**Background**

We run end-of-line packing for medicine makers and build and service our own equipment. At many sites, cartons are still packed into shipping cases by hand. We need an automatic case packing machine that opens flat case blanks, loads them with cartons, and closes and tapes them. It stands between a carton conveyor and a checkweigher.

**Goals**

- Pack cartons of 118 × 84 × 85 mm, 27 to a case, in three layers of 3 × 3. The case is 360 × 270 mm inside and 255 mm high between its creases. Its blank is 630 × 525 mm.
- Close at least one case a minute.
- Run for an hour between refills of blanks.
- Load up to 12 kg of goods in one lift, for denser goods later. A filled case weighs up to 10 kg.
- Let operators trim the machine to each batch of board without tools, with settings they can read and repeat.
- Let our technicians replace single drives, gears and bearings rather than whole sealed modules.

**Constraints**

- Volume: 40 machines a year. Works cost: at most €75,000 each.
- Space: 3.0 m along the line, 3.2 m deep and 2.9 m high, doors closed. Mass: at most 1,400 kg, on uneven floors.
- Cartons arrive from the left on a conveyor 1,040 mm above the floor. Cases leave to the right at 700 ± 5 mm.
- Supply: 380 V three phase with neutral, 5 kW; compressed air at 5 bar.
- Dry packing hall, 15 to 30 °C. Outer surfaces are wiped daily with a damp cloth and mild detergent and must not rust or shed paint.
- Nobody may reach moving parts from outside during running (ISO 13855, ISO 13857).

The designer's answer:

**Three lifts a minute**

Nine cartons make a layer of 354 × 252 mm, and three layers stand 255 mm high, the same as the case between its creases. One case a minute means three lifts. I allow 12 s for each and 24 s for making the case and sending it off.

That settles the first layout question. A separate loading station would let erecting and loading overlap, but it costs another case length and a second set of devices to hold the case open. A minute doesn't need it, so the case is opened, folded below and loaded in one place. Blanks enter from the front, cartons from the left, and cases leave to the right through the sealer. The magazine stands out in front, and two bays hold the other stations, with the control cabinet behind the sealer.

**Getting the layer over the flaps**

A gantry could load the case, but its portal would have to straddle the blank slide and the raised flaps. A four-axis SCARA arm takes a pedestal 340 mm square and leaves the space over the case free.

The layer waits 436 mm from the shoulder, and the case centre lies 728 mm away. Two 350 mm links would miss it. On its way round the case opener the loaded tool passes a point 796 mm out, so I use two links of 400.

With the quill up, a hanging carton's underside is at 1,102 mm and the flaps end at 1,087. Setting the first layer on the case floor at 700 takes 402 mm of the quill's 410.

A bought arm would be quicker to design. But it is the sealed module that the technicians don't want, and forty a year justify patterns for three castings. Base, inner link and forearm are sand cast in A356 and milled at the joints. Milling the link from solid would start with an 18 kg block for a piece of about 6 kg.

The tool weighs an estimated 9 kg, so 21 kg hangs on the quill. The forearm is about 16 kg with its drives.

- **Shoulder:** with the quill's own 3 kg, inertia at full reach is 24 × 0.8² + 16 × 0.6² = 21 kg m², or about 25 with the link and the geared rotor. The size 32 strain wave gear gives 118 N m, or 5 rad/s², and 304 N m at peak. The motor offers 2.4 × 80 = 192 N m, so the gear sets the limit.
- **Elbow:** 24 × 0.4² plus the forearm, the load's own turning and the rotor is about 5.5 kg m². Against 39 N m that gives 7 rad/s², and 98 N m is available at peak.
- **Quill:** 24 kg with the shaft weighs 235 N, and the drive gives 440 N. The 2 N m power-off brake holds 2 × 2π / 0.016 = 785 N.
- **Roll:** the tool and its load come to about 0.3 kg m², and 26 N m is ample.

The static moment at the shoulder is (24 × 0.8 + 16 × 0.6 + 6 × 0.2) × 9.81 = 294 N m. The link's two 8 mm walls alone (2 × 8 × 88² / 6 = 20,650 mm³) see 14 MPa, where even untreated A356 yields only at about 80.

The quill's 16 mm ball screw turns at 3,750 rpm for 1 m/s. With a free top end it would whirl at about 2,250 rpm, so an extruded mast carries a bearing at its top, which lifts that to 9,800 rpm.

Nine bellows cups take one carton each. At 42 N a cup they hold 378 N against the 118 N of a 12 kg load.

The pedestal's core is a 254 mm square tube with a 6.35 mm wall. It is mild steel under stainless skins, because 63 kg of stainless would buy nothing there. Two of the arm's screws land 3 mm outside the core's wall, so the top plate is drilled and tapped after welding.

**Opening and folding a blank**

Four cups on a slide draw the blank from the magazine. An arm with two more swings 90° and squares the case, and a seventh cup holds one top flap out of the loader's way.

Below, thin blades fold the short flaps and hold them from the ends. Two shoes then close the long flaps and carry the case, and the blades draw out endwise. Rotary air cylinders drive all four. Servos would add four drives for moves that only have two ends. A shoe and its arm need about 2 N m to lift and the cylinder gives 10. Throttled to 225°/s, they reach the cushion with ½ × 0.037 × 3.9² = 0.3 J.

The blank slide and the case pusher share one design: a 400 W servo, toothed belt and size 20 rails. At 500 mm/s each crosses its 545 mm in 1.1 s, plus starting and stopping.

**Closing and taping**

Two side belts carry the case under a tucker, a ski and two folding wings, then between bought tape heads above and below. Each belt pulls 15 / 0.0375 = 400 N. A 10 kg case dragging at a friction of 0.5 needs 49 N, and the tape heads add theirs. The drums are crowned so that the belts track.

Handwheels with counters set deck height, blank width, top guide, belt spacing and sealing head. Their Tr18 × 4 screws climb at 4.6°, shallow enough to hold their setting at a friction of 0.1, which holds up to 5.9°; under vibration it is to be tested.

**An hour of blanks**

The magazine holds 90 blanks, and the last 19 are a reserve at which the machine stops for more. That leaves 71 minutes. The stack weighs 29 kg; sliding at a friction of 0.5 it needs 142 N, and the feed gives 200 N.

**Frame, guards and making**

At forty a year I avoid tooling where I can. Most pieces are sawn tube, laser-cut plate or turned bar. The frame is welded 304 tube, its posts 57 mm square: bolted aluminium profile would be lighter, but its slots and corner joints are hard to wipe clean. Eight M16 feet carry the weight, 150 kg each on average, and take up hollows of 19 mm in the floor.

Clear acrylic panes and six switched doors close the sides of the bays, except at the magazine's mouth. A tunnel with a light curtain covers the outfeed. The curtain stands 375 mm from the belts, which allows 375 / 2,000, or just over 0.18 s, to stop if it resolves 14 mm.

The arm's leads run in one conduit from base to forearm, and an air sleeve follows to the tool. Its hose limits the roll to half a turn each way.

Assembly starts with the welded frame on its feet. Then come the cabinet, erector, pedestal, sealer and magazine, then the arm, and last the guards, operator box and wiring. For service, the arm's motor housings and gears unscrew. Each stator is bonded into its housing and each rotor onto its hub, so these are changed in pairs.

**Check against the brief**

- **Cartons and case:** met in plan, 3 × 3 to a layer, 354 × 252 mm in 360 × 270. The case's floor takes 3 mm, and 6 mm where its flaps overlap, so the third layer stands up to 6 mm above the upper crease; closing the top flaps over it is to be tested, but they can't lie flat, so the buyer must be asked for at least 261 mm between the creases.
- **One case a minute:** to be tested. 3 × 12 + 24 = 60 s leaves nothing over, so each step's time has to be worked out first.
- **An hour between refills:** met, 71 minutes.
- **12 kg lift, 10 kg case:** met on drive force and torque. The shoulder gear's bearing must also carry the 294 N m, and the elbow gear's (24 × 0.4 + 16 × 0.2) × 9.81 = 126 N m, which their supplier has to confirm. Swinging, the load also puts about 21 × 5 × 0.8 × 0.65 = 55 N m on the 20 mm quill and its spline nut, to be checked against their ratings. Accuracy at speed is to be tested.
- **Trim without tools:** met for the five main settings. The sealing head's screw and the top guide's have 1 mm of end play, the deck's 2 mm and the belt spacing's 1.2 mm; now and then one may need a shim.
- **Single parts replaceable:** met in part. The arm's motors are changed in bonded pairs, and its strain wave gears together with their output bearings. The gear motors of belts and slides are changed whole, and the linear bearings are bonded into their blocks and tubes. Circlips must hold these bearings instead, in thicker blocks and deeper seats in the tubes: a 42 mm block round a 41.3 mm bearing has no room for a groove. Grooves, shoulders and the way each ring goes in have to be worked out. May the bonded pairs, the gears with their bearings and the gear motors each count as one part? That is for the buyer to say.
- **Size:** met at 2,851 × 2,871 × 2,550 mm, over infeed tunnel, magazine and door handles. The screens above the rails must stay within 2,900 mm in height.
- **Mass:** an estimated 1,200 kg; to be weighed.
- **Conveyor heights:** met as drawn, 1,040 and 697 mm. The lower limit is only 2 mm away, so the feet must be set by the outfeed.
- **Supply:** air met, with the cylinders sized at 5 bar. Power is to be tested: motors and the 24 V supply are rated at 4.4 kW together, and with losses they would pass 5 kW if all ran at full load at once, which the cycle doesn't ask.
- **Surfaces:** met on frame, guards and operator box, with stainless steel, anodised aluminium and acrylic. Met in part at the magazine: plain steel guide rods and lead screws would need oil, not a damp cloth, so the rods are hardened stainless shafting and the screws stainless steel, which costs more. The linear bearings of deck and top guide are still plain bearing steel, bare at their ends, and must become stainless ones of the same size. The arm's paint, where it stands above the guard, is to be tested.
- **15 to 30 °C:** met by the side panes, which grow 1.4 mm against the frame and have 3 mm of play; the cabinet's cooling has to be worked out.
- **Guarding:** missed at the magazine, above the rails, at the outfeed and at the doors. Above and beside the blanks the magazine's mouth is open up to the front pane at 1,458 mm, and it needs another screen. A plain pane would shut off the top guide's handwheel and clamp levers, so the screen's form and the way to these settings have to be worked out. The feed chains and follower run uncovered in front of the guards, and the stand is open below the deck: both need covers that still allow refilling. The forearm works level with the 2,000 mm rails and its covers rise above them, with no roof, which needs an assessment. Fixed screens above the rails must keep hands from the arm, their height to be worked out by ISO 13857 within the 2,900 mm allowed, and with it their way round the foot of the operator box's arm. The infeed tunnel's mouth, 105 × 95 mm, admits a hand, and ISO 13857 then asks for 850 mm to the row pusher. A tunnel that ended with the belt's guides would give 674 mm, so it runs on for 180 mm, which makes 854 mm. There it reaches over the conveyor, its walls 4 mm above the belt, and whether the side rails leave it room must be checked. The light curtain is muted while a case leaves, with 127 mm free on each side of it and 55 mm above, so the outfeed tunnel must be narrowed and lowered. The stopping times behind the light curtain and behind the doors, which are switched but not locked, are to be tested. The doors must get locks that hold until the drives stand still. How a lock grips a leaf whose magnet is only glued to the acrylic, and what tells it that the drives stand, has to be worked out.
- **Cost:** not costed; this must be done against the €75,000 before release. The mild steel core, parts cut from stock, air-driven folders, shared slide drives and cast arm links serve it.

One more weak spot: at the 796 mm point the elbow is nearly straight and the shoulder is half a degree from its stop. The arm must pass there slowly, and the path needs care when it is taught.

The screens at magazine and arm, the covers at feed and stand, the narrower and lower tunnel, the door locks, the circlips and the stainless bearings aren't in the model below yet, and they hold up its release.

design.py (build123d, millimetres) builds the pieces and their assembly, and ends with product, the parts list, where each made piece names the folder of its shop programs. Its other words: bodies: what moves as one, the first standing still; joins: how the copies of a body hold; joints: a tree, each at 0 in the pose drawn; stops: copies that meet at the end of a range; loops: pins that close a linkage; couples: gears, screws, belts and cables; cables: drawn only; order: each copy with the way it comes from, and how far; show: about six seconds of the product at work; yearly: how many are made in a year; spec: the ratings, loads, sizes and flows of such a product; drives: what moves each axis; tools: tool points with their payload. Part 1 of 8:

FILE: design.py
"""Robot case packer: blank magazine, case erector, four-axis SCARA loader and tape sealer in one guarded frame."""
import math
from collections import defaultdict, namedtuple
from contextlib import contextmanager

from build123d import *


def grid(xs, ys, zs):
    """Every point with these coordinates; each is a number or several."""
    xs, ys, zs = (v if isinstance(v, (tuple, list, range)) else (v,) for v in (xs, ys, zs))
    return [(x, y, z) for x in xs for y in ys for z in zs]


def pair(distance, middle=0):
    return middle - distance / 2, middle + distance / 2


# ---- Stock and standard parts
T1, T2, T3, T5, T6, T8, T10, T13 = 1.52, 1.9, 3.04, 4.76, 6.35, 7.94, 9.53, 12.7  # sheet and plate gauges
PITCH = {3: 0.5, 4: 0.7, 5: 0.8, 6: 1, 8: 1.25, 10: 1.5, 12: 1.75, 16: 2}  # ISO 261 coarse threads
CLEARANCE = {3: 3.4, 4: 4.5, 5: 5.5, 6: 6.6, 8: 9, 10: 11, 12: 13.5}  # ISO 273 medium
HEADS = {  # ISO 4762, 7380, 10642 and 4026: diameter, height, key
    "Cap": {3: (5.5, 3, 2.5), 4: (7, 4, 3), 5: (8.5, 5, 4), 6: (10, 6, 5), 8: (13, 8, 6), 10: (16, 10, 8), 12: (18, 12, 10)},
    "Button": {3: (5.7, 1.65, 2), 4: (7.6, 2.2, 2.5), 5: (9.5, 2.75, 3), 6: (10.5, 3.3, 4), 8: (14, 4.4, 5)},
    "Sunk": {4: (8.96, 2.48, 2.5), 5: (11.2, 3.1, 3), 6: (13.44, 3.72, 4)},
    "Set": {4: (4, 0, 2), 5: (5, 0, 2.5), 6: (6, 0, 3), 8: (8, 0, 4)}}
RIVET_NUTS = {4: (6.1, 6.9, 0.5, 9.2, 4.5), 6: (9.1, 9.9, 0.6, 11.8, 6.5)}  # reduced head: hole, head, its height, length once set, thread
WASHER = (6.4, 18, 1.6)  # ISO 7093, M6: under heads that bear on plastic
BEARINGS = {"608": (8, 22, 7), "6001": (12, 28, 8), "6003": (17, 35, 10), "6805": (25, 37, 7)}  # ISO 15: bore, outside, width
PORT_D, PORT_PITCH = 9.73, 0.907  # G1/8, ISO 228
CUP_D, CUP_H, CUP_STUD, CUP_HEX = 40, 36, 7.5, (14, 5)  # bellows cup
FITTING_H, FITTING_STUD, AIR_TUBE = 18, 5, 6
SLIP, BOND, SPIGOT, TIGHT = 0.03, 0.05, 0.08, 0.015  # play of a ground pilot, a bonded seat and a turned spigot; interference of a pressed ring
DRAFT, CAST_STOCK = 1.5, 2.5  # sand castings
X, Y, Z = Vector(1, 0, 0), Vector(0, 1, 0), Vector(0, 0, 1)
STANDING, HANGING = (Align.CENTER, Align.CENTER, Align.MIN), (Align.CENTER, Align.CENTER, Align.MAX)
FLIP, HALF_TURN = Rot(180, 0, 0), Rot(0, 0, 180)
TO_RIGHT, TO_LEFT, TO_FRONT, TO_REAR = Rot(0, 90, 0), Rot(0, -90, 0), Rot(90, 0, 0), Rot(-90, 0, 0)  # where a piece's z points
ALONG_X = Plane.YZ.location  # a tube or profile that lies along x, its section upright
STAINLESS, STEEL, ALUMINIUM, EXTRUDED, ALUMINIUM_SHEET, CAST = "stainless steel 304", "mild steel S235", "aluminium 6061-T6", "aluminium 6063-T6", "aluminium 5052-H32", "aluminium A356"
SATIN, BRUSHED, MILL_FINISH, DULL = "#c3c8d0 satin stainless steel", "brushed stainless steel", "#8d939b stainless steel", "#6c7076 stainless steel"
ANODISED, ARM_WHITE, ARM_GREY = "#c9cdd3 anodised aluminium", "#eceef0 paint", "#c4c7cb paint"

# ---- Frame; tubes are (width, height, wall)
LENGTH, DEPTH, HEIGHT, MID_POST_X, SILL_Z = 2250, 1850, 2000, 1045, 164
POST_W = 57.15
POST, SILL, ROOF, STUB = (POST_W, POST_W, 3), (POST_W, 76.2, 3), (POST_W, 69.85, 3), (50.8, 50.8, 3)
POST_X, POST_Y = (POST_W / 2, MID_POST_X + POST_W / 2, LENGTH - POST_W / 2), (POST_W / 2, DEPTH - POST_W / 2)
LEFT_BAY, RIGHT_BAY, CROSS = MID_POST_X - POST_W, LENGTH - MID_POST_X - 2 * POST_W, DEPTH - 2 * POST_W
SILL_TOP, ROOF_Z = SILL_Z + SILL[1], HEIGHT - ROOF[1]
DECK_Z, DECK_LAP = SILL_TOP + T6, 28
LEFT_BEARERS, RIGHT_BEARERS = (450, 880, 1180), (450, 880, 1470)
FOOT_D, FOOT_H, FOOT_STUD, FOOT_NUT = 66, 33, 150, (24, 14.8)  # M16, ISO 4032
SIDE_RAIL_TOP, STAND_FOOT_IN = 655, 13  # the stems of the feet run up inside the posts

# ---- Case, and the line on which it travels; tool, opener, folders and sealing head are format parts for this one size
CASE, BOARD, CASE_X, LINE_Y, BED_Z = (360, 270, 255), 3, 786, 450, 697
FLAP = CASE[1] / 2

# ---- Guards
PANE_T, PANE_PLAY = 6, 2.4  # cast acrylic
SIDE_PANE, SIDE_PANE_Z, SIDE_PANE_SCREWS = 912, (180, 1985), (-365, 0, 365)
INFEED_WINDOW, OUTFEED_WINDOW = ((33, 157), (950, 1144)), ((-284, 250), (640, 1010))
PANE_RIB, PANE_RIB_Z, EDGE_SCREWS_Z = (50, 1240), (1085, 1290), (760, 1150, 1540)  # a clear rib stiffens each pane at the seam, and clips hold its other edge
SWITCH_WINDOW = 120
FRONT_PANE_Z, FRONT_PANE_Y, PANE_GAP, CLIP, CLIP_X, CLIP_Z = 1458, 10, 10, (18, 30), (160, 390, 650, 900), 1625
STILE, STILE_L, STILE_PORT, STILE_SLOT, PIVOT_INSET, DOOR_GAP, DOOR_SWING = (24, 26), 1678, 8, 18, 16, 4, 102.2
STILE_GROOVE, STILE_PIN, STILE_PINS_Z = 8.5, 11, (-700, 0, 700)  # screws pin the pane so far from its edge
THRUST_WASHER, DOOR_PIVOT = (20, 3), (10, 80)
STAND_SWING = 87.9  # the front left door opens until its handle meets the magazine stand
DOOR_WIDTH = {"Front": RIGHT_BAY / 2 - PIVOT_INSET - DOOR_GAP / 2, "Rear": LEFT_BAY / 2 - PIVOT_INSET - DOOR_GAP / 2}
HANDLE, HANDLE_L, HANDLE_INSET, HANDLE_OUT = (22.225, 3), 1510, 80, 66
SLEEVE, SLEEVE_PITCH, STANDOFF_D, STANDOFF_SEAT = (31, 80), 1214, 15.875, 16
DOOR_SWITCH, DOOR_MAGNET, SWITCH_INSET = (26, 16, 108), (26, 5, 70), 66

# ---- Pedestal and hood
PEDESTAL_AT, PEDESTAL_W, PEDESTAL_TOP = (240, 1020), 340, 1553
PEDESTAL_CORE, PEDESTAL_BOLTS, DOWEL = (254, 254, 6.35), 286, (10, 24)
DOWEL_SLOT = 12  # one dowel locates the pedestal's foot, the other only clocks it, in a slot of this length
FIXTURE_HOLES = grid(pair(200), pair(200), 0)  # hold the foot while its slot is milled
NAME_PLATE, NAME_PLATE_Z = (256, 124), 1453
HOOD_X, HOOD_Y, HOOD_TOP, HOOD_FOOT = (64, 310), (190, 800), 845, 24

# ---- Operator box on its swing arm
SWING_AT, SWING_ANGLE, SWING_REACH, SWING_PAD = (1165, 65), -30, 462, (160, 140)
SWING_Z = 2350
SWIVEL, SWIVEL_FLANGE, SWIVEL_BORE, SWIVEL_CIRCLE, SWIVEL_CAP = (72, 70), (104, 11), (46, 26), 88, (84, 8)
COUPLING_H = 2 * SWIVEL[1] + SWIVEL_CAP[1]
HMI, HMI_Z = (276, 120, 424), 1318
SWIVEL_TURN, LOCK_ANGLE, LOCK_Z = 130, 135, 30
SWING_RANGE, BOX_BACK_TURN, STOP_D, STOP_SLOT, STOP_Z = 90, 15, 12, 12.2, 51
BEZEL, BEZEL_Z, PANEL_BODY, PANEL_FACE, SCREEN = (238, 258, 8), 264, (208, 228, 45), (212, 212, 18), (192, 150, 2)
BUTTON_X, BUTTON_Z, BUTTON_HOLE, BUTTON_BEZEL, STOP_HEAD = (-88, -38, 10, 58), 80, 22.3, (29.5, 11), (42, 30)  # IEC 60947-5-1, 22 mm

# ---- Control cabinet; devices are (width, height, depth)
CABINET_X, CABINET_Y, CABINET_TOP = (1495, 2188), (1450, 1785), 1915
BACKPLATE, BACKPLATE_Z, CABINET_RAIL = (590, 1500), 1100, (25.4, 25.4, 3)
BACKPLATE_HOLES = pair(560), (-700, 0, 700)
CABINET_PORT, CABINET_PORT_Y, CABINET_PORT_Z = (14.2, 62), 1720, (330, 430, 1180, 1870)
SERVO_DRIVE, CONTROLLER, PLC, SUPPLY, RELAY, CONTACTOR, INVERTER, BREAKER = (55, 170, 170), (200, 170, 150), (150, 100, 75), (70, 125, 115), (45, 100, 115), (45, 80, 90), (90, 150, 140), (72, 90, 75)
IO_BOARD, IO_BOARD_HOLES = (130, 70), grid(pair(120), pair(60), 1.6)
MAIN_SWITCH, MAIN_SWITCH_BODY, MAIN_SWITCH_HOLES, MAIN_SWITCH_AT = (64, 64, 6), (58, 58, 48), 48, (1700, 900)
BRANCH_BREAKER, EARTH_BAR, INPUT_BOX = (36, 80, 75), (14, 170, 14), (60, 150, 30)
CABINET_DOOR, DOOR_LAP, HINGE, HINGE_AT, LOCK_X = (600, (-815, 705), 20), 15, (12, 40), (308, T1 + 7), -262
VENT, VENT_HOLE, VENT_Y, VENT_Z = (150, 20), 116, 1620, (450, 1750)
CABLE_GLAND, EARTH_LUG = (25, 30, 28), (10, 18, 1)  # M25 x 1.5, EN 62444: thread, hexagon, height
VALVE, VALVE_COUNT, AIR_UNIT = (19, 80, 45), 12, (150, 60, 60)

# ---- Adjusters, guides and drives that several stations share
JOURNAL, BUSH, BUSH_FLANGE = 12.7, (18, 6), (23.5, 2)
PIVOT_BUSH, PIVOT_FLANGE = (8, 10, 9.5), (15, 1)  # wrapped flanged bush, ISO 3547
ROD_D = 19.05  # nearest stock to 20 mm rod
ROD_BUSH, LINEAR_BEARING = (25, 25), (31.75, 41.3)
LEAD_D, LEAD, LEAD_NUT, LEAD_FLANGE, LEAD_CIRCLE = 18, 4, (24, 24), (42, 6), 33  # Tr18 x 4, ISO 2904: its 13.5 root lets the nuts pass the journals
END_PLAY = 0.2
DECK_PLAY, GUIDE_PLAY, SPREAD_PLAY = 2, 1, 1.2  # end play of these lead screws between their bushes; the upright ones stand on the lower bush
COUNTER, WHEEL_D, WHEEL_HUB, WHEEL_RIM, WHEEL_GRIP = (36, 48, 31), 88, (28, 26), 16, (15, 48)
LEVER_L, LEVER_HUB, LEVER_STUD = 63, (18, 26), 16
CHAIN_PITCH, CHAIN_ROLLER, CHAIN_H, CHAIN_W, CHAIN_PLATE, SPROCKET_TEETH = 12.7, 8.51, 11.8, 7.75, 1.6, 14  # 08B, ISO 606
SPROCKET_R = CHAIN_PITCH / 2 / math.sin(math.pi / SPROCKET_TEETH)
SPROCKET_HUB = (32, -10.3, 22)
RAIL, RAIL_WAIST, RAIL_HOLES, RUNNER, RUNNER_GAP, RUNNER_HOLES, RUNNER_PITCH = (20, 17.5), 14.6, 120, (77.5, 44, 30), 4.6, (36, 32), 80  # size 20 profile rail, ISO 12090
SLIDE_STROKE, PULLEY_CENTRES, END_STOP = 545, 1120, (20, 20)  # pick and transfer share rails and belt
PULLEY_D, PULLEY_FLANGE, PULLEY_TEETH, PULLEY_BORE, BELT_W, BELT_T, BELT_PITCH = 46.6, 51, 30, 14, 15, 2, 5  # HTD 5M
PULLEY_H, PULLEY_BRACKET, BRACKET_OUT, BELT_CLAMP = 43, (110, 76), 17, (50, 38)
BRACKET_SCREWS = grid(pair(72), T5 - PULLEY_H, -12)
GEARBOX, SERVO = (60, 76), (62, 134)
GEARBOX_CIRCLE, GEARBOX_PILOT, GEARBOX_SHAFT, KEY = 52, 40, 35, (5, 25, 9)  # planetary gearbox size 60; DIN 6885 key: width, length, reach from the axis
TAKE_UP = 8  # each way, in the slots of a belt's idler
ROTARY_BODY, ROTARY_TABLE, ROTARY_CIRCLE, ROTARY_HOLES = (150, 70, 70), (56, 12), 40, (100, 40)
CYLINDER_D, CYLINDER_L, CYLINDER_OUT, CYLINDER_STROKE, CYLINDER_PLANE = 25, 136, 216, 50, 16
BELT_CENTRES, DRUM_D, FLAT_BELT, BELT_BEAM = 1025, 75, (75, 4.5), (73.025, 82.55, 3)
BELT_TIES, BELT_FEET, BELT_SCREWS = (100, 925), (390, 738), 36
BELT_UNIT_H = BELT_BEAM[1] + 2 * T6
CROWN, TUG = (0.6, 26), (16, 10)  # fall and length of a drum's tapered ends; width and head of the tensioner
GEAR_MOTOR = (76, 70, 230)
PHOTOCELL = (26, 44, 27)

# ---- Magazine stand and lift
MAGAZINE_X, STAND_Y, STAND_TOP, STAND_PLATE_W = 525, (-480, -25.4), 769, 60
DECK_LINKS, DECK_SCREW_Y, DECK_SHELF_Z, DECK_CHAIN_Z = 77, -260, 300, 276
STAND_SPAN, STAND_COVER_H, COVER_GAP, COVER_SCREWS, APRON, APRON_SCREWS = DECK_LINKS * CHAIN_PITCH, STAND_TOP - SILL_Z - 2, 12, (28, 560), 72, (-340, 0, 340)
DECK_BLOCK, DECK_BLOCK_Z, DECK_RODS, DECK_TRAVEL = (350, 50), 507, 290, (-115, 10)
BEARING_TUBE = (38, 130)  # holds two linear bearings 89 apart against the deck's overhang
PUCK_D, PUCK_H, PUCK_X = 74, 46, pair(330, MAGAZINE_X)
DECK_SCREW = (STAND_TOP - DECK_SHELF_Z - T10 - 2 * BUSH_FLANGE[1] - DECK_PLAY, 70, 46)  # thread, head and tail journals

# ---- Magazine deck; y from the mouth, z from the blanks' lower edge
MOUTH, DECK_TILT, DECK_X, DECK_L, DECK_TOP = (85, 558), 3, (62, 988), 1036, -6
PROFILE, PROFILE_SLOT, SLOT_ROOM, SLOT_PITCH = (30, 90), 8.2, (16.5, 6.8, 2.2), 45
SLOT_FLOOR = PROFILE[0] / 2 - SLOT_ROOM[1] - SLOT_ROOM[2]
SIDE_BEAM, DECK_BLOCK_X = (38.1, 88.9, 3), (-25, DECK_X[0] - MAGAZINE_X + STAND_SPAN / 2)
DECK_INSIDE = (PROFILE[0] - DECK_L, -PROFILE[0])
BLANK_X, BLANK, STACK = 336, (CASE[0] + CASE[1], CASE[2] + 2 * FLAP), 565
TRAY, TRAY_FLARE, TRAY_PLAY, RIB_X, RIB_H, SLIDER = (88, 51), (14, 20), 1.5, 386, 82, (140, 48, 8)
WIDTH_SCREW_AT, BEARING_BAR_X, CHEEK_X = (-800, -62), 615, (638, 880)
WIDTH_SCREW = (BEARING_BAR_X - DECK_X[0] - SIDE_BEAM[0] - 2 * BUSH_FLANGE[1] - END_PLAY, 96, 10)
FEED_LINKS, FEED_Y, FEED_Z = 67, -945, -SPROCKET_R - CHAIN_H / 2
FEED_SHAFTS = (FEED_Y, FEED_Y + FEED_LINKS * CHAIN_PITCH)
CHAIN_X = (CHEEK_X[0] + T13 + 12.5, CHEEK_X[1] - 12.5)
WEAR_STRIP, FEED_MOTOR = (20, 16, 760), (150, 48, 42)
FOLLOWER_RODS, FOLLOWER_ROD_Z, ROD_BAR_H, FOLLOWER_TRAVEL = (727, 803), -54, 36, (-255, 445)
BALL_BUSH, BALL_BUSH_H, BALL_BUSH_Y = (46, 50, 40), 21, -625
SADDLE_X, SADDLE_Y, SADDLE_H = (682, 853), (-652, -567), 38
UPRIGHT_X, UPRIGHT_Y, UPRIGHT_D, UPRIGHT_TOP = (700, 835), -582.5, 15.875, 365
FOLLOWER_BAR, FOLLOWER_BAR_X, FOLLOWER_BAR_Z = (25.4, 63.5), (605, 892), 54
CROSSBAR, CROSSBAR_X, CROSSBAR_Z = (34.925, 31.75), (656, 888), 312
SLANT_ARM, SLANT_AT, SLANT_ANGLE, SLANT_HOLES = (205, 38), (622, 58), 124, (13, 26, 6)
PAWL_Y, PAWL_HOLDER, PAWL_PIN = FEED_Y + 26.5 * CHAIN_PITCH, (34, 24, 34), (4, 12, 17)
PAWL_Z, PULL_CHAIN_Z = 26, 14
STOCK_BEAM_Z = -23  # the stock sensor looks over the feed shaft at the follower's left upright
LEAD_TAB, LEAD_EYE = (30, 110, 24), (830, DECK_INSIDE[0] + T13 + T2, -148)
FINGER, FINGER_X = (30, 75), (470, 830)

# ---- Top guide
GUIDE_Y, GUIDE_BAR, GUIDE_BAR_X, GUIDE_Z, GUIDE_TRAVEL = 136, 25.4, (55, 1008), 1140, (-5, 215)  # the lower collar keeps the bar above the case opener
GUIDE_LUG_Z, GUIDE_RODS, GUIDE_SCREW_X, GUIDE_BLOCK = (1040, 1390), (32, 1078), 1030, (46, 42)
GUIDE_LUG_X, GUIDE_BLOCK_X = ((4, 56), (1005, 1100)), ((10, 100), (972, 1100))
GUIDE_SCREW = (GUIDE_LUG_Z[1] - GUIDE_LUG_Z[0] - T10 - 2 * BUSH_FLANGE[1] - GUIDE_PLAY, 69, 10)
CLAMP_X, CLAMP_TURNS, CLAMP, TOP_FINGER = (477, 632, 866), (175, 100, 80), (31.75, 38.1, 48), (26, 118)
BLANK_EYE = -78

# ---- Erector and transfer
CASE_LEFT, CASE_REAR = CASE_X - CASE[0] / 2 - BOARD, LINE_Y + CASE[1] / 2 + BOARD
PICK_TRAVEL, PICK_Y, PICK_RAILS, PICK_BED, PICK_SLEEPERS = (-500, SLIDE_STROKE - 500), 1336, (790, 1010), ((740, 1040), (725, 1490)), (800, 1400)  # it grips at -495, the bellows 4 to 10 in on the leaning blank
PICK_BELT_X, PICK_PULLEY_Y, BELT_SLEEPER = 1138, 400, (POST_W, 88.9, 3)
PICK_BED_Z = DECK_Z + SILL[1] + T13
PICK_CARRIAGE, MAST_X, MAST_FOOT, RAM_Z, RAM = ((760, 1160), 160), 862, 96, 840, (50.8, 50.8, 2)
PICK_PLATE, PICK_CUPS = ((640, 965), (745, 935)), grid((720, 935), 0, (795, 895))
CASE_SENSOR_AT, PICK_HOME, TRANSFER_HOME, EYE_HOLE = (780, 912), (900, 1445), (427, 741), (11, 6)
OPENER_Z, OPENER_LEG, OPENING_ARM, OPENING_CUPS, OPENING_Z = 1099, (47, 87), (240, 60), (-188, -78), 880
OPENER_HUB, OPENER_PIN, OPENING_CRANK = (16, 24.8), polar(35, 225), (-68, -12)
FLAP_CUP, CUP_BOSS, FLAP_LEAN = (-44, 1055), 22, 5.9  # set back by the arm's thickness, it holds the left top flap so far open
FOLDER_REACH, FOLDER_INSET, FOLDER_W, FOLDER_OFFSET, FOLDER_FOOT, SHOE_L = 230, 70, 52, 20, 62, 240
FLAP_BLADE, BLADE_LEG, BLADE_SWING = ((15, 106), 32), (78, 140), 75  # outward from the pivot; the leg stays beyond the case's end
TRANSFER_TRAVEL, TRANSFER_X, TRANSFER_RAIL_Y, TRANSFER_Z = (500 - SLIDE_STROKE, 500), 523, 705, 675
TRANSFER_BEAM, TRANSFER_POSTS, TRANSFER_BELT_Y, TRANSFER_PULLEY_X = ((130, 1380), (680, 800)), (300, 1215), 765, 200
PADDLE, PADDLE_Y, PUSH_ARM_W = (120, 105), 485, 56  # a blank is opened in front of the paddle

# ---- Collator
INFEED_X, INFEED_Y, INFEED_TOP = -70, 1288, 1040
ROW_X, ROW_STROKE, TABLE, ROW_PLATE, ROW_STOP_H = 743, 110, (410, 268, 60), (350, 48), 56
PUSHER_Y, PUSHER_TAIL, FENCE = INFEED_Y + 54, 120, (357, 240, 45)  # the pusher waits 6 behind the rear guide
GUIDED_CYLINDER, SHELF, INFEED_GUIDE = (93, 164, 42), (175, 175), (660, T5, 60)
INFEED_TUNNEL, TUNNEL_REACH, ROW_EYE_X = (46, 137), 180, 670  # lower edge and roof over the drums' axes; beyond the guides, over the conveyor; from the idler

# ---- Sealer base and side belts
COLUMN_X, SEALER_W, SEALER_X, SEALER_Z = (1528, 1838), 520, (1452, 1896), 590
SPREAD_LINKS, SPREAD_Z, SPREAD_ROD, END_PLATE_TOP = 28, 645, 46, 684
SPREAD_X = pair(SPREAD_LINKS * CHAIN_PITCH, sum(SEALER_X) / 2)
SPREAD_SCREW = (SEALER_W - 2 * (T13 + BUSH_FLANGE[1]) - SPREAD_PLAY, 111, 12)
SPREAD_BLOCK, SPREAD_BLOCK_Y = ((-26, 68), 42, (-30, 43)), 110
CHAIN_GUARD, SPREAD_CHAIN_OUT = (430, 40, 83), 23
SIDE_BELT_X, SIDE_BELT_Z, BELT_BRACKET_W, BELT_COVER_OUT = 1110, 766, 60, 50
SIDE_BELT_Y = CASE[1] / 2 + BOARD + FLAT_BELT[1] + DRUM_D / 2
BED_X, BED_W, BED_FLANGE, BED_BEARERS = (1040, 2190), 160, 30, (1610, 1740)
NOSE_BEARER = (46, 86)
BED_LIP, BED_LIP_Y = (30, 30, 20), (32, 70)  # level length, ramp and its angle, on each side of the flap blade

# ---- Tape heads, for 50 mm tape on a 76 core
TAPE_HEAD, TAPE_ROLL, TAPE_REACH = (264, 70, 88), (130, 76, 50), 25
UPPER_TAPE_X, UPPER_MAST = 1836, (-70, 305)
LOWER_TAPE_X, LOWER_MAST = 1906, (60, 215)

# ---- Sealing head and its lift; y from the case line
LIFT_COLUMN, HEAD_LIFT_AT, LIFT_TOP = (240, 100), (1650, 850), 1220
HEAD_SHELF_Z, HEAD_RODS, HEAD_BLOCK, HEAD_TRAVEL = LIFT_TOP - GUIDE_LUG_Z[1] + GUIDE_LUG_Z[0], 150, (200, 46, 60), (0, 145)  # screw and rods are the top guide's
HEAD_Z, HEAD_RAIL_X, HEAD_RAIL_Y, HEAD_RAIL_H, ARCH_X = 962, 1262, 155, 60, 1346
BULKHEAD_X = HEAD_LIFT_AT[0] + HEAD_BLOCK[0] / 2
WING_Z, WING, WING_ROD, WING_BEND, WING_CRANK, WING_CYLINDER, FOLD_SWING = 16, (1400, 300, 90), 6.35, 20, -29.5, 103, 85
CASE_EYE_X, HEAD_RAIL_HOLES = 1374, (1272, 1413, 1448)
CRANK, FLAP_ROOM, BULKHEAD = 37, FLAP + 6, (185, 172)
SKI_X, SKI_LOW, SPINE_LOW, SKI_SCREWS = (1545, 1610), -3, 50, grid((-170, -30), 64, T3)
TUCKER_AT, TUCKER_L, TUCKER_CRANK, TUCKER_CYLINDER = (1510, 143), 138, 245, 17
TUCKER_W, TUCKER_ARCH = 16, 64
GATHERER, GATHERER_Y, GATHERER_Z = (60, 110, 20, 30), CASE[1] / 2 + BOARD + 2, 95  # straight, flare, its angle, height
CARRIER_X, CARRIER_WEB, CARRIER_DROP, CLAMP_WHEEL_X, CLAMP_WHEEL = (1520, 1930), (1579, 1824), 70, 1715, (76, (22, 16))
ROLLER_X, ROLLER = (1549, 1637, 1811, 1900), (42, 21.5)
ROLLER_Y = CASE[1] / 2 + BOARD + ROLLER[0] / 2
TAPE_RAIL = (330, 32)
TAPE_RAIL_ROOT, TAPE_RAIL_RAMP = (92, 132), ((27, 32), 71)

# ---- Outfeed
OUTFEED_X, OUTFEED_W, OUTFEED_ROLLER, OUTFEED_PITCH = (2195, 2565), 240, 38, 60
TUNNEL = (OUTFEED_X[1] - LENGTH - PANE_T - 2, OUTFEED_WINDOW[0][1] - OUTFEED_WINDOW[0][0] - 4, OUTFEED_WINDOW[1][1] - SIDE_RAIL_TOP)
TUNNEL_AT = (OUTFEED_X[1] - TUNNEL[0] / 2, LINE_Y, SIDE_RAIL_TOP)
CURTAIN, TUNNEL_STOP = (20, 300, 14), (100, -200)
OUT_GUIDE, OUT_GUIDE_AT, OUT_POST, OUT_POST_AT = (258, 8, 55), (2311, 600, 877), (19.05, 250), (2385, 660)

# ---- SCARA arm: axes
SHOULDER_AT = (318, 1008, 1553)
INNER_LINK, FOREARM = 400, 400
QUILL_TRAVEL = (-415, 5)  # from buffer to buffer; the controller keeps 5 from each
SHOULDER_ANGLE, ELBOW_ANGLE = 70, -114
SHOULDER_RANGE, ELBOW_RANGE, ROLL_RANGE = (-39, 103), (-150, 150), 360  # the bare shoulder turns 130 each way; its stops keep the elbow inside this guard
SHOULDER_DOGS, SHOULDER_BUFFER, ELBOW_STOP_R = ((94, 12), (94, 48)), (26, 38), 145  # the dogs are heads of cap screws

# ---- Rotary joints, measured from the reducer's seat toward the motor
Rotary = namedtuple("Rotary", "flange flange_t circle screw body depth out out_d out_circle bore shaft input_d input_z input_circle input_screw stator stack gap rotor_bore hub top")
SIZE_32 = Rotary(flange=147, flange_t=11, circle=132, screw=5, body=115, depth=32.5, out=25, out_d=97, out_circle=72, bore=36, shaft=44, input_d=54, input_z=39.5, input_circle=45, input_screw=4, stator=85, stack=23, gap=66, rotor_bore=55, hub=31, top=89)
SIZE_25 = Rotary(flange=115, flange_t=9, circle=102, screw=4, body=90, depth=27.5, out=21, out_d=76, out_circle=57, bore=29, shaft=35, input_d=42, input_z=33.5, input_circle=35.5, input_screw=3, stator=70, stack=18, gap=54, rotor_bore=44, hub=26, top=76)
PILOT, HUB_RIM, AIR_GAP, END_WINDING = 2, 4, 0.6, 5
HUB_BORE, HUB_NOSE, HUB_SHOULDER, HOUSING_WEB, HOUSING_LIP, HOUSING_FLANGE = 21, 24, 28, 12, 3, 6
SHOULDER_SPIGOT, MOTOR_FLANGE_D, MOTOR_CIRCLE = 122, 114, 101
LEAD_HOLE, LEAD_RADIUS = 5.5, 30
ENCODER_D, ENCODER_H, ENCODER_RING, ENCODER_CIRCLE = 52, 10, 36, 45
CAP_D, CAP_BORE, CAP_H, CAP_CIRCLE, CAP_EXIT = 86, 70, 34, 78, (14, 20)
LEAD_BUSH = (12, 8)

# ---- Arm castings
BASE_X, BASE_W, BASE_H, BASE_WALL, BASE_TOP_T, BASE_R = (-140, 83), 168, 226, 8, 16, 14
BASE_STEPS, BASE_FOOT, BASE_BOLTS = (80, 135), (218, 16), grid((-112, 58), pair(192), 16)
BUFFER_TAP = (12, 22), (10.3, 28)  # thread and drill of the buffers' screws, which run on into the wall
BASE_FACET, BASE_WINDOW, PANEL, PANEL_Z = -135.5, (84, 60), (110, 84), 62  # connector side
SOCKET_D, SOCKET_FLANGE, SOCKET_PITCH, PLUG_L = 24, 34, 42, 52
CONDUIT_D, CONDUIT_BORE, GLAND, BASE_GLAND_X, FOREARM_GLAND_X = 30, 22, (38, 62, 36), -110, 108
LINK_TAIL, LINK_W, LINK_Z, LINK_WALL, LINK_R, LINK_BOSS = 72, 120, (11, 99), 8, 28, 108
LINK_WELL, LINK_FLOOR, LINK_POCKETS = ((-57, 49), 92, 16), 14, ((58, 83), (105, 248), (262, 340))
LINK_LID = ((-66, 58), 110, 22)
ELBOW_Z = LINK_Z[1] + PILOT  # face of the elbow's output on the inner link
FOREARM_W, FOREARM_H, FOREARM_BAND, FOREARM_R = 132, 76, 22, 9
FOREARM_POCKET, FOREARM_PLATE, FOREARM_WALL, FOREARM_GALLERY = (62, 244), (59, 250), 12, (12, 60)
SCREW_X = FOREARM - 104  # axis of the ball screw
TURRET_X, TURRET_W, TURRET_H, TURRET_WALL, TURRET_HOLE = (138, 244), 84, 78, 3, (22, 155)
TURRET_SCREWS, TURRET_EXIT, TURRET_INLET_Y = grid((147, 235), pair(66), 12), (15, 22), 21
ARM_BOARD, ARM_BOARD_X, ARM_BOARD_HOLES = (56, 52), 200, grid(pair(47), pair(43), 1.6)
BOARD_T, BOARD_HOLE, SPACER = 1.6, 3.2, (6, 8)
COVER_W, COVER_H, COVER_LID = 98, 524, (18, 16)
COVER_BLOCK, COVER_SCREW, INSERT = (34, 10, 28), 10, (5, 8)

# ---- Quill drive, heights above the forearm's underside
CAN_D, CAN_BORE, CAN_SPIGOT, CAN_Z, CAN_FLANGE, CAN_CIRCLE = 68, 57, 66, (-100, 54), 90, 80
CAN_WEB, CAN_LID_CIRCLE, CAN_EXIT_Z = (-42, -24), 62.5, -83
LIFT_STATOR, LIFT_STACK, LIFT_GAP, LIFT_ROTOR_BORE, LIFT_MOTOR_Z = 60, 40, 40, 28, -14
LIFT_HUB_COLLAR, LIFT_SHAFT = (34, 12), 10
BRAKE_D, BRAKE_L, BRAKE_CIRCLE, BRAKE_DISC, SHAFT_FLAT = 56, 34, 48, (40, 5), 3.2
THRUST_Z, SCREW_D, SCREW_LEAD = 66, 16, 16
BALL_NUT, BALL_NUT_FLANGE, BALL_NUT_CIRCLE = (32, 28), (53, 10), 42
YOKE_Z, YOKE_W, YOKE_H = 532, 56, 50  # its two bearings stand 40 apart against the screw's offset, and the lock nut preloads them
BUFFER_D, TOP_BUFFER = (34, 25), (48, 34, 4)
MAST, MAST_Z = (76, 8, 20), (FOREARM_H + HOUSING_FLANGE + T6, YOKE_Z + YOKE_H + QUILL_TRAVEL[1] + TOP_BUFFER[2])  # across, wall, legs
MAST_SCREWS = [(12, 34), polar(34, 155), polar(34, 205), (12, -34)]
QUILL_D, QUILL_BORE, QUILL_END, QUILL_FLAT = 20, 11, -418, 9
SPLINE_NUT, SPLINE_FLANGE, SPLINE_CIRCLE, SPLINE_HOLDER = (32, 30, 46), (51, 7), 40, (49, 40, 10)

# ---- Vacuum tool, heights from the quill's end
TOOL_HUB, TOOL_FLANGE, TOOL_CIRCLE = (44, 40), (69, 10), 55
STEM_STEPS, STEM_BORE, STEM_CIRCLE = ((44, 92), (66, 190)), 24, 34
TOOL_PLATE, TOOL_SPACER = (150, 90), (63, 15)
MANIFOLD, TOOL_CHEEK = (300, 255), (41, 228)
SEAL_PATH, SEAL_CORD, SEAL_GROOVE = (268, 198, 15), 2.5, (3.175, 1.95)
CARTON, CHANNEL = (118, 84, 85), (11.113, 4.5)
CUP_X, CUP_Y = (-CARTON[0], 0, CARTON[0]), (-CARTON[1], 0, CARTON[1])
VACUUM_PORTS = grid(pair(176), CARTON[1], 0)
BLADE_H, BLADE_TOP, BLADE_SHOULDER, BLADE_DROP = 118, 110, 46, 69
BLADE_FLARE = (12, 2.5)  # leads the blades over the layer
EJECTOR, HOSE_POST, SPLITTER = (22, 70, 62), (30, 250, 70), (44, 20, 30)

# ---- Cable and hose ways
CABLE_Z, HOSE_Z, LANE_PITCH, WIRE_Y, BEND_RATIO = DECK_Z + 8, DECK_Z + 24, 16, 1680, 3.5
INLETS, INLET_LEAD = ((1682, 1700), (1420, 1410)), 16  # mains and air, up through the deck
FRAME_EARTH, DOOR_EARTH, PEDESTAL_EARTH, BASE_EARTH, FOREARM_EARTH = (1600, 1600, DECK_Z), (240, -700, 0), (20, 140, T13), (-58, 97, BASE_FOOT[1]), (150, -19, FOREARM_H)
DOOR_EARTH_LOOP = grid(1570, (1760, 1690), 555)  # the strap rises beside the hinges, with slack for the open leaf
INPUT_BOXES, TROUGH, TROUGH_AT = ((480, 640), (1365, 1150)), (600, 30, 40), (1200, 1100)
BLACK, GREY, ORANGE, EARTH = "black rubber", "grey rubber", "#d9731a rubber", "#7fb530 rubber"


# ---- Sketches and features that many pieces share
Fixing = namedtuple("Fixing", "tapped head d length at along play")
places, fixings, sold_threads = defaultdict(list), defaultdict(dict), defaultdict(list)


def bolt_circle(diameter, count, z, start=0):
    return [(*polar(diameter / 2, start + 360 * k / count), z) for k in range(count)]


def outline(points):
    return Face(Wire.make_polygon(points))


def stepped(start, outside, inside=(), edge=0.5):
    """Half section of a turned piece. Steps are (diameter, z at which it ends), from z = start; every outer corner has a lead-in chamfer."""
    def chain(steps):
        return [Vector(d / 2, z) for (d, end), begin in zip(steps, [start, *(z for _, z in steps)]) for z in (begin, end)]
    corners, points = chain(outside) + chain(inside or [(0, outside[-1][1])])[::-1], []
    for before, here, after in zip(corners[-1:] + corners, corners, corners[1:] + corners[:1]):
        size = min(edge, 0.4 * (here - before).length, 0.4 * (after - here).length)
        if here.X > 0 and size > 0.1 and (here - before).cross(after - here).Z > 0:
            points += [here + (before - here).normalized() * size, here + (after - here).normalized() * size]
        else:
            points.append(here)
    return Plane.XZ * outline(points)


def folded(points, thickness, radius):
    """Section of bent sheet. The points trace one face, the metal lies to their left, and each corner is a bend of that inside radius."""
    points = [Vector(*p) for p in points]
    ways = [(b - a).normalized() for a, b in zip(points, points[1:])]
    edges, ends = [], []
    for offset in (0, thickness):
        here = first = points[0] + Z.cross(ways[0]) * offset
        for corner, before, after in zip(points[1:], ways, ways[1:]):
            turn = math.atan2(before.cross(after).Z, before.dot(after))
            reach = radius + thickness if turn > 0 else -radius
            centre = corner - before * reach * math.tan(turn / 2) + Z.cross(before) * reach
            arc = [centre + Z.cross(way) * (offset - reach) for way in (before, (before + after).normalized(), after)]
            edges += [Edge.make_line(here, arc[0]), Edge.make_three_point_arc(*arc)]
            here = arc[2]
        last = points[-1] + Z.cross(ways[-1]) * offset
        edges.append(Edge.make_line(here, last))
        ends.append((first, last))
    face = Face(Wire(edges + [Edge.make_line(a, b) for a, b in zip(*ends)]))
    return face if face.normal_at().Z > 0 else -face


def box_section(width, height, wall):
    with BuildSketch(mode=Mode.PRIVATE) as section:
        RectangleRounded(width, height, wall + 1)
        RectangleRounded(width - 2 * wall, height - 2 * wall, 1, mode=Mode.SUBTRACT)
    return section.sketch


def plan(span, width, radius, z):
    """A rounded outline at height z, over a span of x and centred on y = 0."""
    with BuildSketch(Plane.XY.offset(z), mode=Mode.PRIVATE) as section:
        with Locations((sum(span) / 2, 0)):
            if radius < width / 2:
                RectangleRounded(span[1] - span[0], width, radius)
            elif span[1] - span[0] > width:
                SlotOverall(span[1] - span[0], width)
            else:
                Circle(width / 2)
    return section.sketch


def block(xs, ys, zs, mode=Mode.ADD):
    with Locations((min(xs), min(ys), min(zs))):
        Box(*(abs(b - a) for a, b in (xs, ys, zs)), align=Align.MIN, mode=mode)


def bosses(d, length, points, along=Z, mode=Mode.ADD):
    with Locations(*[Plane(point, z_dir=along) for point in points]):
        Cylinder(d / 2, length, align=STANDING, mode=mode)


def bores(d, depth, points, along=Z):
    bosses(d, depth, points, along, Mode.SUBTRACT)


def hexagon(across, z):
    return outline(bolt_circle(across / math.cos(math.pi / 6), 6, z))


def screw_holes(builder, piece, as_sold=False):
    """The piece's hole series, from the screw patterns of the layout: a clearance hole where a screw passes, a thread where one ends."""
    cutters = []
    for hole in fixings[piece].values():
        hits = sorted({round((p - hole.at).dot(hole.along), 3) for p, _ in builder.part.find_intersection_points(Axis(hole.at, hole.along))})
        walls = [(near, far) for near, far in zip(hits[::2], hits[1::2]) if far > 0.01 and near < hole.length]
        if not walls:
            continue
        (near, far), pitch, r = walls[0], PITCH[hole.d], hole.d / 2
        thread = hole.length + 2 * pitch
        core, drilled = round(hole.d - pitch + 0.01, 1) / 2, thread + 2 * pitch
        if hole.head == "Rivet nut":
            bore, head, high = RIVET_NUTS[hole.d][:3]
            section = [(head / 2 + high, -1), (head / 2 + high, 0), (bore / 2, (head - bore) / 2 + high), (bore / 2, far + 1)]
        elif not hole.tapped:
            r, head = (CLEARANCE[hole.d] + hole.play) / 2, HEADS[hole.head][hole.d][0] / 2
            mouth = [(head, -1), (head, 0), (r, head - r)] if hole.head == "Sunk" else [(head + 0.5, near - 2), (head + 0.5, 0), (r, 0)] if near < -0.01 else [(r, -1)]
            section = [*mouth, (r, hole.length)]
        elif hole.head == "Set" and not as_sold:
            section = [(r, near - 1), (r, far + r)]
        elif as_sold:
            section = [(r, near - 1), (r, hole.length + 0.5)]
            mouth, floor = (numbers(hole.at + hole.along * depth) for depth in (near, min(far, hole.length + 0.5)))
            sold_threads[piece].append({"male": False, "d": hole.d, "pitch": pitch, "from": mouth, "to": floor})
        elif far < drilled + hole.d / 2 + 1:
            section = [(r, near - 1), (r, far + 0.8)]
        else:
            section = [(r, near - 1), (r, thread), (core, thread), (core, drilled), (0, drilled + core * math.tan(math.radians(31)))]
        section = dict.fromkeys([(0, section[0][1]), *section, (0, section[-1][1])])
        cutters.append(Plane(hole.at, z_dir=hole.along) * Solid.revolve(Plane.XZ * outline(list(section)), 360, Axis.Z))
    if cutters:
        add(cutters, mode=Mode.SUBTRACT)


# ---- Standard parts
def make_screw(head, d, length):
    across, high, key = HEADS[head][d]
    shank = [(0, -length), (0.38 * d, -length), (d / 2, 0.12 * d - length)]
    crown = {"Cap": [(d / 2, 0), (across / 2, 0), (across / 2, high), (0, high)],
             "Button": [(d / 2, 0), (across / 2, 0), (0.46 * across, 0.4 * high), (0.22 * across, high), (0, high)],
             "Sunk": [(d / 2, -high), (across / 2, 0), (0, 0)],
             "Set": [(d / 2, 0), (0, 0)]}[head]
    with BuildPart() as bolt:
        revolve(Plane.XZ * outline(shank + crown))
        extrude(hexagon(key, crown[-1][1]), amount=(0.55 if head == "Cap" else 0.42) * d, dir=-Z, mode=Mode.SUBTRACT)
    return bolt.part


def make_rivet_nut(d):
    """As set, its head flush in the hole's chamfer; the fold behind the wall is left out."""
    body, head, high, length, threaded = RIVET_NUTS[d]
    with BuildPart() as nut:
        revolve(stepped(-length, [(body + SLIP, -high), (head, 0)], [(d, threaded - length), (1.2 * d, 0)], 0))
    return nut.part


def make_large_washer():
    with BuildPart() as washer:
        Cylinder(WASHER[1] / 2, WASHER[2], align=STANDING)
        Hole(WASHER[0] / 2)
    return washer.part


def make_nylon_insert_nut():
    with BuildPart() as nut:
        extrude(hexagon(10, 0), amount=5.2)
        Cylinder(4.5, 7, align=STANDING)
        Hole(3)
    return nut.part


def make_bearing_ring(number, outer):
    bore, outside, width = BEARINGS[number]
    race = bore + 0.32 * (outside - bore)
    with BuildPart() as ring:
        revolve(stepped(0, [(outside, width)], [(race + 0.6, width)], 0.3) if outer else stepped(0, [(race, width)], [(bore, width)], 0))
    return ring.part


def make_suction_cup():
    r = CUP_D / 2
    with BuildPart() as cup:
        revolve(Plane.XZ * outline([(r, -CUP_H), (0.6 * r, -0.75 * CUP_H), (0.92 * r, -0.55 * CUP_H), (0.4 * r, -0.33 * CUP_H), (0.4 * r, -CUP_HEX[1]), (0, -CUP_HEX[1]), (0, -0.8 * CUP_H), (0.5 * r, -0.8 * CUP_H), (0.93 * r, -CUP_H)]))
        extrude(hexagon(CUP_HEX[0], -CUP_HEX[1]), amount=CUP_HEX[1])
        Cylinder(PORT_D / 2, CUP_STUD, align=STANDING)
        Hole(2)
    return cup.part


def make_air_fitting():
    with BuildPart() as fitting:
        revolve(stepped(-FITTING_STUD, [(PORT_D, 0), (2 * AIR_TUBE, FITTING_H)], edge=0))
        extrude(hexagon(CUP_HEX[0], 0), amount=CUP_HEX[1])
        bores(AIR_TUBE + 0.2, FITTING_H, [(0, 0, CUP_HEX[1])])
        Hole(2)
    return fitting.part


# ---- Frame
def make_post():
    with BuildPart() as tube:
        extrude(box_section(*POST), amount=HEIGHT - SILL_Z - T3)
    return tube.part


def make_post_cap():
    with BuildPart() as cap:
        extrude(plan(pair(POST_W), POST_W, 4, 0), amount=T3)
    return cap.part


def make_post_foot():
    with BuildPart() as plate:
        extrude(plan(pair(POST_W), POST_W, 4, -T13), amount=T13)
        Hole(8)
    return plate.part


def pivot_holes(*along):
    """Door pivots, for the front and the rear use of a rail."""
    bores(DOOR_PIVOT[0] + 0.3, 2 * POST_W, grid(PIVOT_INSET - POST_W / 2, -POST_W, along), Y)


def make_left_sill():
    with BuildPart() as tube:
        extrude(box_section(*SILL), amount=LEFT_BAY)
        pivot_holes(PIVOT_INSET, LEFT_BAY - PIVOT_INSET)
    return tube.part


def make_right_sill():
    with BuildPart() as tube:
        extrude(box_section(*SILL), amount=RIGHT_BAY)
        pivot_holes(PIVOT_INSET, RIGHT_BAY - PIVOT_INSET)
    return tube.part


def make_side_sill():
    with BuildPart() as tube:
        extrude(box_section(*SILL), amount=CROSS)
        screw_holes(tube, "Side sill")
    return tube.part


def make_left_roof_rail():
    with BuildPart() as tube:
        extrude(box_section(*ROOF), amount=LEFT_BAY)
        pivot_holes(PIVOT_INSET, LEFT_BAY - PIVOT_INSET)
        screw_holes(tube, "Left roof rail")
    return tube.part


def make_right_roof_rail():
    with BuildPart() as tube:
        extrude(box_section(*ROOF), amount=RIGHT_BAY)
        pivot_holes(PIVOT_INSET, RIGHT_BAY - PIVOT_INSET)
        screw_holes(tube, "Right roof rail")
    return tube.part


def make_side_roof_rail():
    with BuildPart() as tube:
        extrude(box_section(*ROOF), amount=CROSS)
        screw_holes(tube, "Side roof rail")
    return tube.part


def make_middle_roof_rail():
    with BuildPart() as tube:
        extrude(box_section(*ROOF), amount=CROSS)
    return tube.part


def make_outfeed_rail():
    with BuildPart() as tube:
        extrude(box_section(*POST), amount=CROSS)
        screw_holes(tube, "Outfeed rail")
    return tube.part


def make_left_deck():
    with BuildPart() as plate:
        block((-DECK_LAP, LEFT_BAY + DECK_LAP), (1, CROSS - 1), (0, T6))
        screw_holes(plate, "Left deck")
    return plate.part


def make_right_deck():
    with BuildPart() as plate:
        block((-DECK_LAP, RIGHT_BAY + DECK_LAP), (1, CROSS - 1), (0, T6))
        bores(CABLE_GLAND[0], T6, [(x - MID_POST_X - POST_W, y - POST_W, 0) for x, y in INLETS])
        screw_holes(plate, "Right deck")
    return plate.part


def make_foot_stem():
    with BuildPart() as stem:
        revolve(stepped(FOOT_H - 12, [(16, FOOT_H + FOOT_STUD)], edge=1))
        extrude(hexagon(19, FOOT_H - 10), amount=10)
    return stem.part


def make_foot_pad():
    with BuildPart() as pad:
        revolve(Plane.XZ * outline([(0, 0), (FOOT_D / 2, 0), (FOOT_D / 2, 8), (12, FOOT_H - 12), (0, FOOT_H - 12)]))
    return pad.part


def make_foot_nut():
    with BuildPart() as nut:
        extrude(hexagon(FOOT_NUT[0], 0), amount=FOOT_NUT[1])
        Hole(8)
    return nut.part

# ---- Guards
def make_side_pane():
    with BuildPart() as pane:
        block(pair(SIDE_PANE), (-PANE_T, 0), SIDE_PANE_Z)
        screw_holes(pane, "Side pane")
    return pane.part


def make_infeed_pane():
    with BuildPart() as pane:
        block(pair(SIDE_PANE), (-PANE_T, 0), SIDE_PANE_Z)
        block(INFEED_WINDOW[0], (-PANE_T, 0), INFEED_WINDOW[1], Mode.SUBTRACT)
        fillet(pane.edges().filter_by(Axis.Y), 8)
        screw_holes(pane, "Infeed pane")
    return pane.part


def make_outfeed_pane():
    with BuildPart() as pane:
        block(pair(SIDE_PANE), (-PANE_T, 0), SIDE_PANE_Z)
        block(OUTFEED_WINDOW[0], (-PANE_T, 0), OUTFEED_WINDOW[1], Mode.SUBTRACT)
        fillet(pane.edges().filter_by(Axis.Y), 8)
        screw_holes(pane, "Outfeed pane")
    return pane.part


def make_switch_pane():
    with BuildPart() as pane:
        block(pair(SIDE_PANE), (-PANE_T, 0), SIDE_PANE_Z)
        bores(SWITCH_WINDOW, PANE_T, [(MAIN_SWITCH_AT[0] - (DEPTH + SIDE_PANE + DOOR_GAP) / 2, 0, MAIN_SWITCH_AT[1])], -Y)
        screw_holes(pane, "Switch pane")
    return pane.part


def make_front_pane():
    with BuildPart() as pane:
        block((PANE_GAP, LEFT_BAY - PANE_GAP), (0, PANE_T), (0, ROOF_Z - FRONT_PANE_Z - PANE_GAP))
        screw_holes(pane, "Front pane")
    return pane.part


def make_pane_clip():
    with BuildPart() as clip:
        extrude(Plane.YZ * folded([(CLIP[1], 0), (-T5, 0), (-T5, -CLIP[1])], T5, 5), amount=CLIP[0] / 2, both=True)
        screw_holes(clip, "Pane clip")
    return clip.part


def make_pane_rib():
    with BuildPart() as rib:
        Box(*PANE_RIB, PANE_T)
    return rib.part


def stile_section(pivot):
    """Extruded door stile with a groove for the pane; the pivot stile is wider by its screw port."""
    edge = STILE_PORT + STILE_SLOT if pivot else STILE[0] - STILE_PORT
    with BuildSketch(mode=Mode.PRIVATE) as section:
        add(plan((-STILE_PORT, edge), STILE[1], 2, 0))
        if pivot:
            Circle(3.4, mode=Mode.SUBTRACT)
        with Locations((edge, 0)):
            Rectangle(2 * STILE_SLOT, STILE_GROOVE, mode=Mode.SUBTRACT)
    return section.face()


def make_pivot_stile():
    with BuildPart() as stile:
        extrude(stile_section(pivot=True), amount=STILE_L / 2, both=True)
        for way in (Z, -Z):
            bores(8, 18, [way * STILE_L / 2], -way)
        screw_holes(stile, "Pivot stile")
    return stile.part


def make_closing_stile():
    with BuildPart() as stile:
        extrude(stile_section(pivot=False), amount=STILE_L / 2, both=True)
        screw_holes(stile, "Closing stile")
    return stile.part


def door_leaf(kind):
    block((STILE_PORT, DOOR_WIDTH[kind] - STILE[0] + STILE_SLOT), pair(PANE_T), pair(STILE_L))


def make_front_door_pane():
    with BuildPart() as pane:
        door_leaf("Front")
        screw_holes(pane, "Front door pane")
    return pane.part


def make_rear_door_pane():
    with BuildPart() as pane:
        door_leaf("Rear")
        screw_holes(pane, "Rear door pane")
    return pane.part


def make_door_handle():
    with BuildPart() as tube:
        Cylinder(HANDLE[0] / 2, HANDLE_L)
        Hole(HANDLE[0] / 2 - HANDLE[1])
    return tube.part


def make_tube_plug():
    with BuildPart() as plug:
        revolve(stepped(-12, [(HANDLE[0] - 2 * HANDLE[1] + SLIP, 0), (HANDLE[0], 2)]))
    return plug.part


def make_handle_sleeve():
    with BuildPart() as sleeve:
        revolve(stepped(-SLEEVE[1] / 2, [(SLEEVE[0], SLEEVE[1] / 2)], [(22.5, SLEEVE[1] / 2)], 1))
        bores(STANDOFF_SEAT, SLEEVE[0], [(0, 0, 0)], Y)
    return sleeve.part


def make_handle_standoff():
    with BuildPart() as post:
        Cylinder(STANDOFF_D / 2, HANDLE_OUT - HANDLE[0] / 2 - PANE_T / 2, align=STANDING)
        screw_holes(post, "Handle standoff")
    return post.part


def make_thrust_washer():
    with BuildPart() as washer:
        Cylinder(THRUST_WASHER[0] / 2, THRUST_WASHER[1], align=STANDING)
        Hole(DOOR_PIVOT[0] / 2 + 0.2)
    return washer.part


def make_shoulder_screw(d, length):
    """Its shoulder seats on z = 0."""
    across, high, key, stud = {8: (13, 5.5, 4, 9), 10: (16, 7, 5, 13)}[d]
    with BuildPart() as bolt:
        revolve(stepped(-stud, [(d - 2, 0), (d - 0.04, length), (across, length + high)], edge=0.2))
        extrude(hexagon(key, length + high), amount=3, dir=-Z, mode=Mode.SUBTRACT)
    return bolt.part


def make_door_switch():
    with BuildPart() as switch:
        block(pair(DOOR_SWITCH[0]), (0, DOOR_SWITCH[1]), (-DOOR_SWITCH[2], 0))
        block(pair(DOOR_SWITCH[0] + 24), (0, DOOR_SWITCH[1]), (-4, 0))
        screw_holes(switch, "Door switch")
    return switch.part


def make_door_magnet():
    with BuildPart() as magnet:
        block(pair(DOOR_MAGNET[0]), (-DOOR_MAGNET[1], 0), (-DOOR_SWITCH[2], DOOR_MAGNET[2] - DOOR_SWITCH[2]))
    return magnet.part


# ---- Pedestal and hood
def pedestal_plan():
    return plan(pair(PEDESTAL_W - 2 * T1), PEDESTAL_W - 2 * T1, 4, 0)


def make_pedestal_pad():
    with BuildPart() as plate:
        extrude(plan(pair(PEDESTAL_W - 18), PEDESTAL_W - 18, 4, 0), amount=T13)
        bores(DOWEL[0], T13, grid(pair(PEDESTAL_BOLTS), 0, 0))
        screw_holes(plate, "Pedestal pad")
    return plate.part


def dowel_slot():
    with BuildSketch(mode=Mode.PRIVATE) as slot:
        with Locations((PEDESTAL_BOLTS / 2, 0)):
            SlotOverall(DOWEL_SLOT, DOWEL[0] + SLIP)
    return slot.sketch


def make_pedestal_foot():
    with BuildPart() as plate:
        extrude(pedestal_plan(), amount=T13)
        bores(DOWEL[0] + SLIP, T13, [(-PEDESTAL_BOLTS / 2, 0, 0)])
        extrude(dowel_slot(), amount=T13, mode=Mode.SUBTRACT)
        bores(CLEARANCE[5], T13, FIXTURE_HOLES)
        Hole(PEDESTAL_CORE[0] / 4)
        screw_holes(plate, "Pedestal foot")
    return plate.part


def make_pedestal_core():
    with BuildPart() as tube:
        extrude(box_section(*PEDESTAL_CORE), amount=PEDESTAL_TOP - DECK_Z - 3 * T13)
    return tube.part


def make_pedestal_top():
    with BuildPart() as plate:
        extrude(pedestal_plan(), amount=T13)
        screw_holes(plate, "Pedestal top")
    return plate.part


def make_pedestal_skin():
    with BuildPart() as skin:
        half = PEDESTAL_W / 2
        extrude(folded([(-half, -0.5), (-half, -half), (half, -half), (half, -0.5)], T1, 3), amount=PEDESTAL_TOP - DECK_Z - 2)
        screw_holes(skin, "Pedestal skin")
    return skin.part


def make_name_plate():
    with BuildPart() as plate:
        extrude(plan(pair(NAME_PLATE[0]), NAME_PLATE[1], 4, 0), amount=T1)
        screw_holes(plate, "Name plate")
    return plate.part


def make_hood():
    with BuildPart() as hood:
        deep, high = HOOD_Y[1] - HOOD_Y[0], HOOD_TOP - DECK_Z
        extrude(Plane.YZ * folded([(-HOOD_FOOT, 0), (0, 0), (0, high), (deep, high), (deep, TRANSFER_Z - T13 - 4 - DECK_Z)], T1, 3), amount=HOOD_X[1] - HOOD_X[0], dir=X)
        screw_holes(hood, "Hood")
    return hood.part


# ---- Operator box on its swing arm
def make_swing_pad():
    with BuildPart() as plate:
        extrude(plan(pair(SWING_PAD[0]), SWING_PAD[1], 6, 0), amount=T10)
        bores(20, T10, [(0, 6, 0), (MID_POST_X + POST_W + PIVOT_INSET - SWING_AT[0], PIVOT_INSET - SWING_AT[1], 0)])  # for the cable and a door pivot
        screw_holes(plate, "Swing pad")
    return plate.part


def make_swivel_base():
    with BuildPart() as socket:
        revolve(stepped(0, [SWIVEL_FLANGE, SWIVEL], [(SWIVEL_BORE[0], SWIVEL[1])], 1))
        screw_holes(socket, "Swivel base")
    return socket.part


def turned_spigot():
    top = SWIVEL[1] + SWIVEL_CAP[1]
    with BuildPart(mode=Mode.PRIVATE) as spigot:
        revolve(stepped(20 - SWIVEL[1], [(SWIVEL_BORE[0] - SPIGOT, 0), SWIVEL, (SWIVEL_CAP[0], top)], [(SWIVEL_BORE[1], top)], 1))
    return spigot.part


def stop_slot():
    """Floor of the slot in which the stop screw has a quarter turn: from the slot's round end to this floor."""
    with BuildSketch(Plane.YZ.offset(-STOP_D / 2), mode=Mode.PRIVATE) as floor:
        with Locations(((SWIVEL_BORE[0] - STOP_SLOT) / 2, STOP_Z - SWIVEL[1] + (STOP_SLOT - STOP_D) / 2)):
            SlotOverall(SWIVEL_BORE[0], STOP_SLOT)
    return floor.sketch.face()


def make_swivel_spigot():
    with BuildPart() as spigot:
        add(turned_spigot())
        extrude(stop_slot(), amount=SWIVEL_BORE[0], dir=X, mode=Mode.SUBTRACT)
    return spigot.part


def make_swing_riser():
    with BuildPart() as tube:
        length = SWING_Z - HEIGHT - T10 - COUPLING_H
        extrude(box_section(*POST), amount=length + POST_W)
        split(bisect_by=Plane((0, 0, length), z_dir=-X - Z))
    return tube.part


def make_swing_beam():
    with BuildPart() as tube:
        extrude(Pos(0, 0, -POST_W) * box_section(*POST), amount=SWING_REACH + 2 * POST_W)
        split(bisect_by=Plane((0, 0, 0), z_dir=Z - X))
        split(bisect_by=Plane((0, 0, SWING_REACH), z_dir=-X - Z))
    return tube.part


def make_swing_drop():
    with BuildPart() as tube:
        length = SWING_Z - HMI_Z - HMI[2] - COUPLING_H
        extrude(box_section(*POST), amount=length + POST_W)
        split(bisect_by=Plane((0, 0, length), z_dir=-X - Z))
    return tube.part


def make_operator_box():
    with BuildPart() as shell:
        half, deep = HMI[0] / 2, HMI[1]
        extrude(folded([(-half, deep), (-half, 0), (half, 0), (half, deep)], T2, 2), amount=HMI[2], dir=Z)
        block(pair(PANEL_BODY[0] + 1), (0, T2), pair(PANEL_BODY[1] + 1, BEZEL_Z), Mode.SUBTRACT)
        bores(BUTTON_HOLE, T2, grid(BUTTON_X, 0, BUTTON_Z), Y)
        screw_holes(shell, "Operator box")
    return shell.part


def make_operator_box_top():
    with BuildPart() as plate:
        extrude(plan(pair(HMI[0] - 2 * T2), HMI[1] - T2, 2, 0), amount=T10)
        Hole(SWIVEL_BORE[1] / 2)
        screw_holes(plate, "Operator box top")
    return plate.part


def make_operator_box_floor():
    with BuildPart() as plate:
        extrude(plan(pair(HMI[0] - 2 * T2), HMI[1] - T2, 2, 0), amount=T6)
        screw_holes(plate, "Operator box floor")
    return plate.part


def make_operator_box_back():
    with BuildPart() as plate:
        block(pair(HMI[0]), (0, T1), (-1, HMI[2] + 1))
        screw_holes(plate, "Operator box back")
    return plate.part
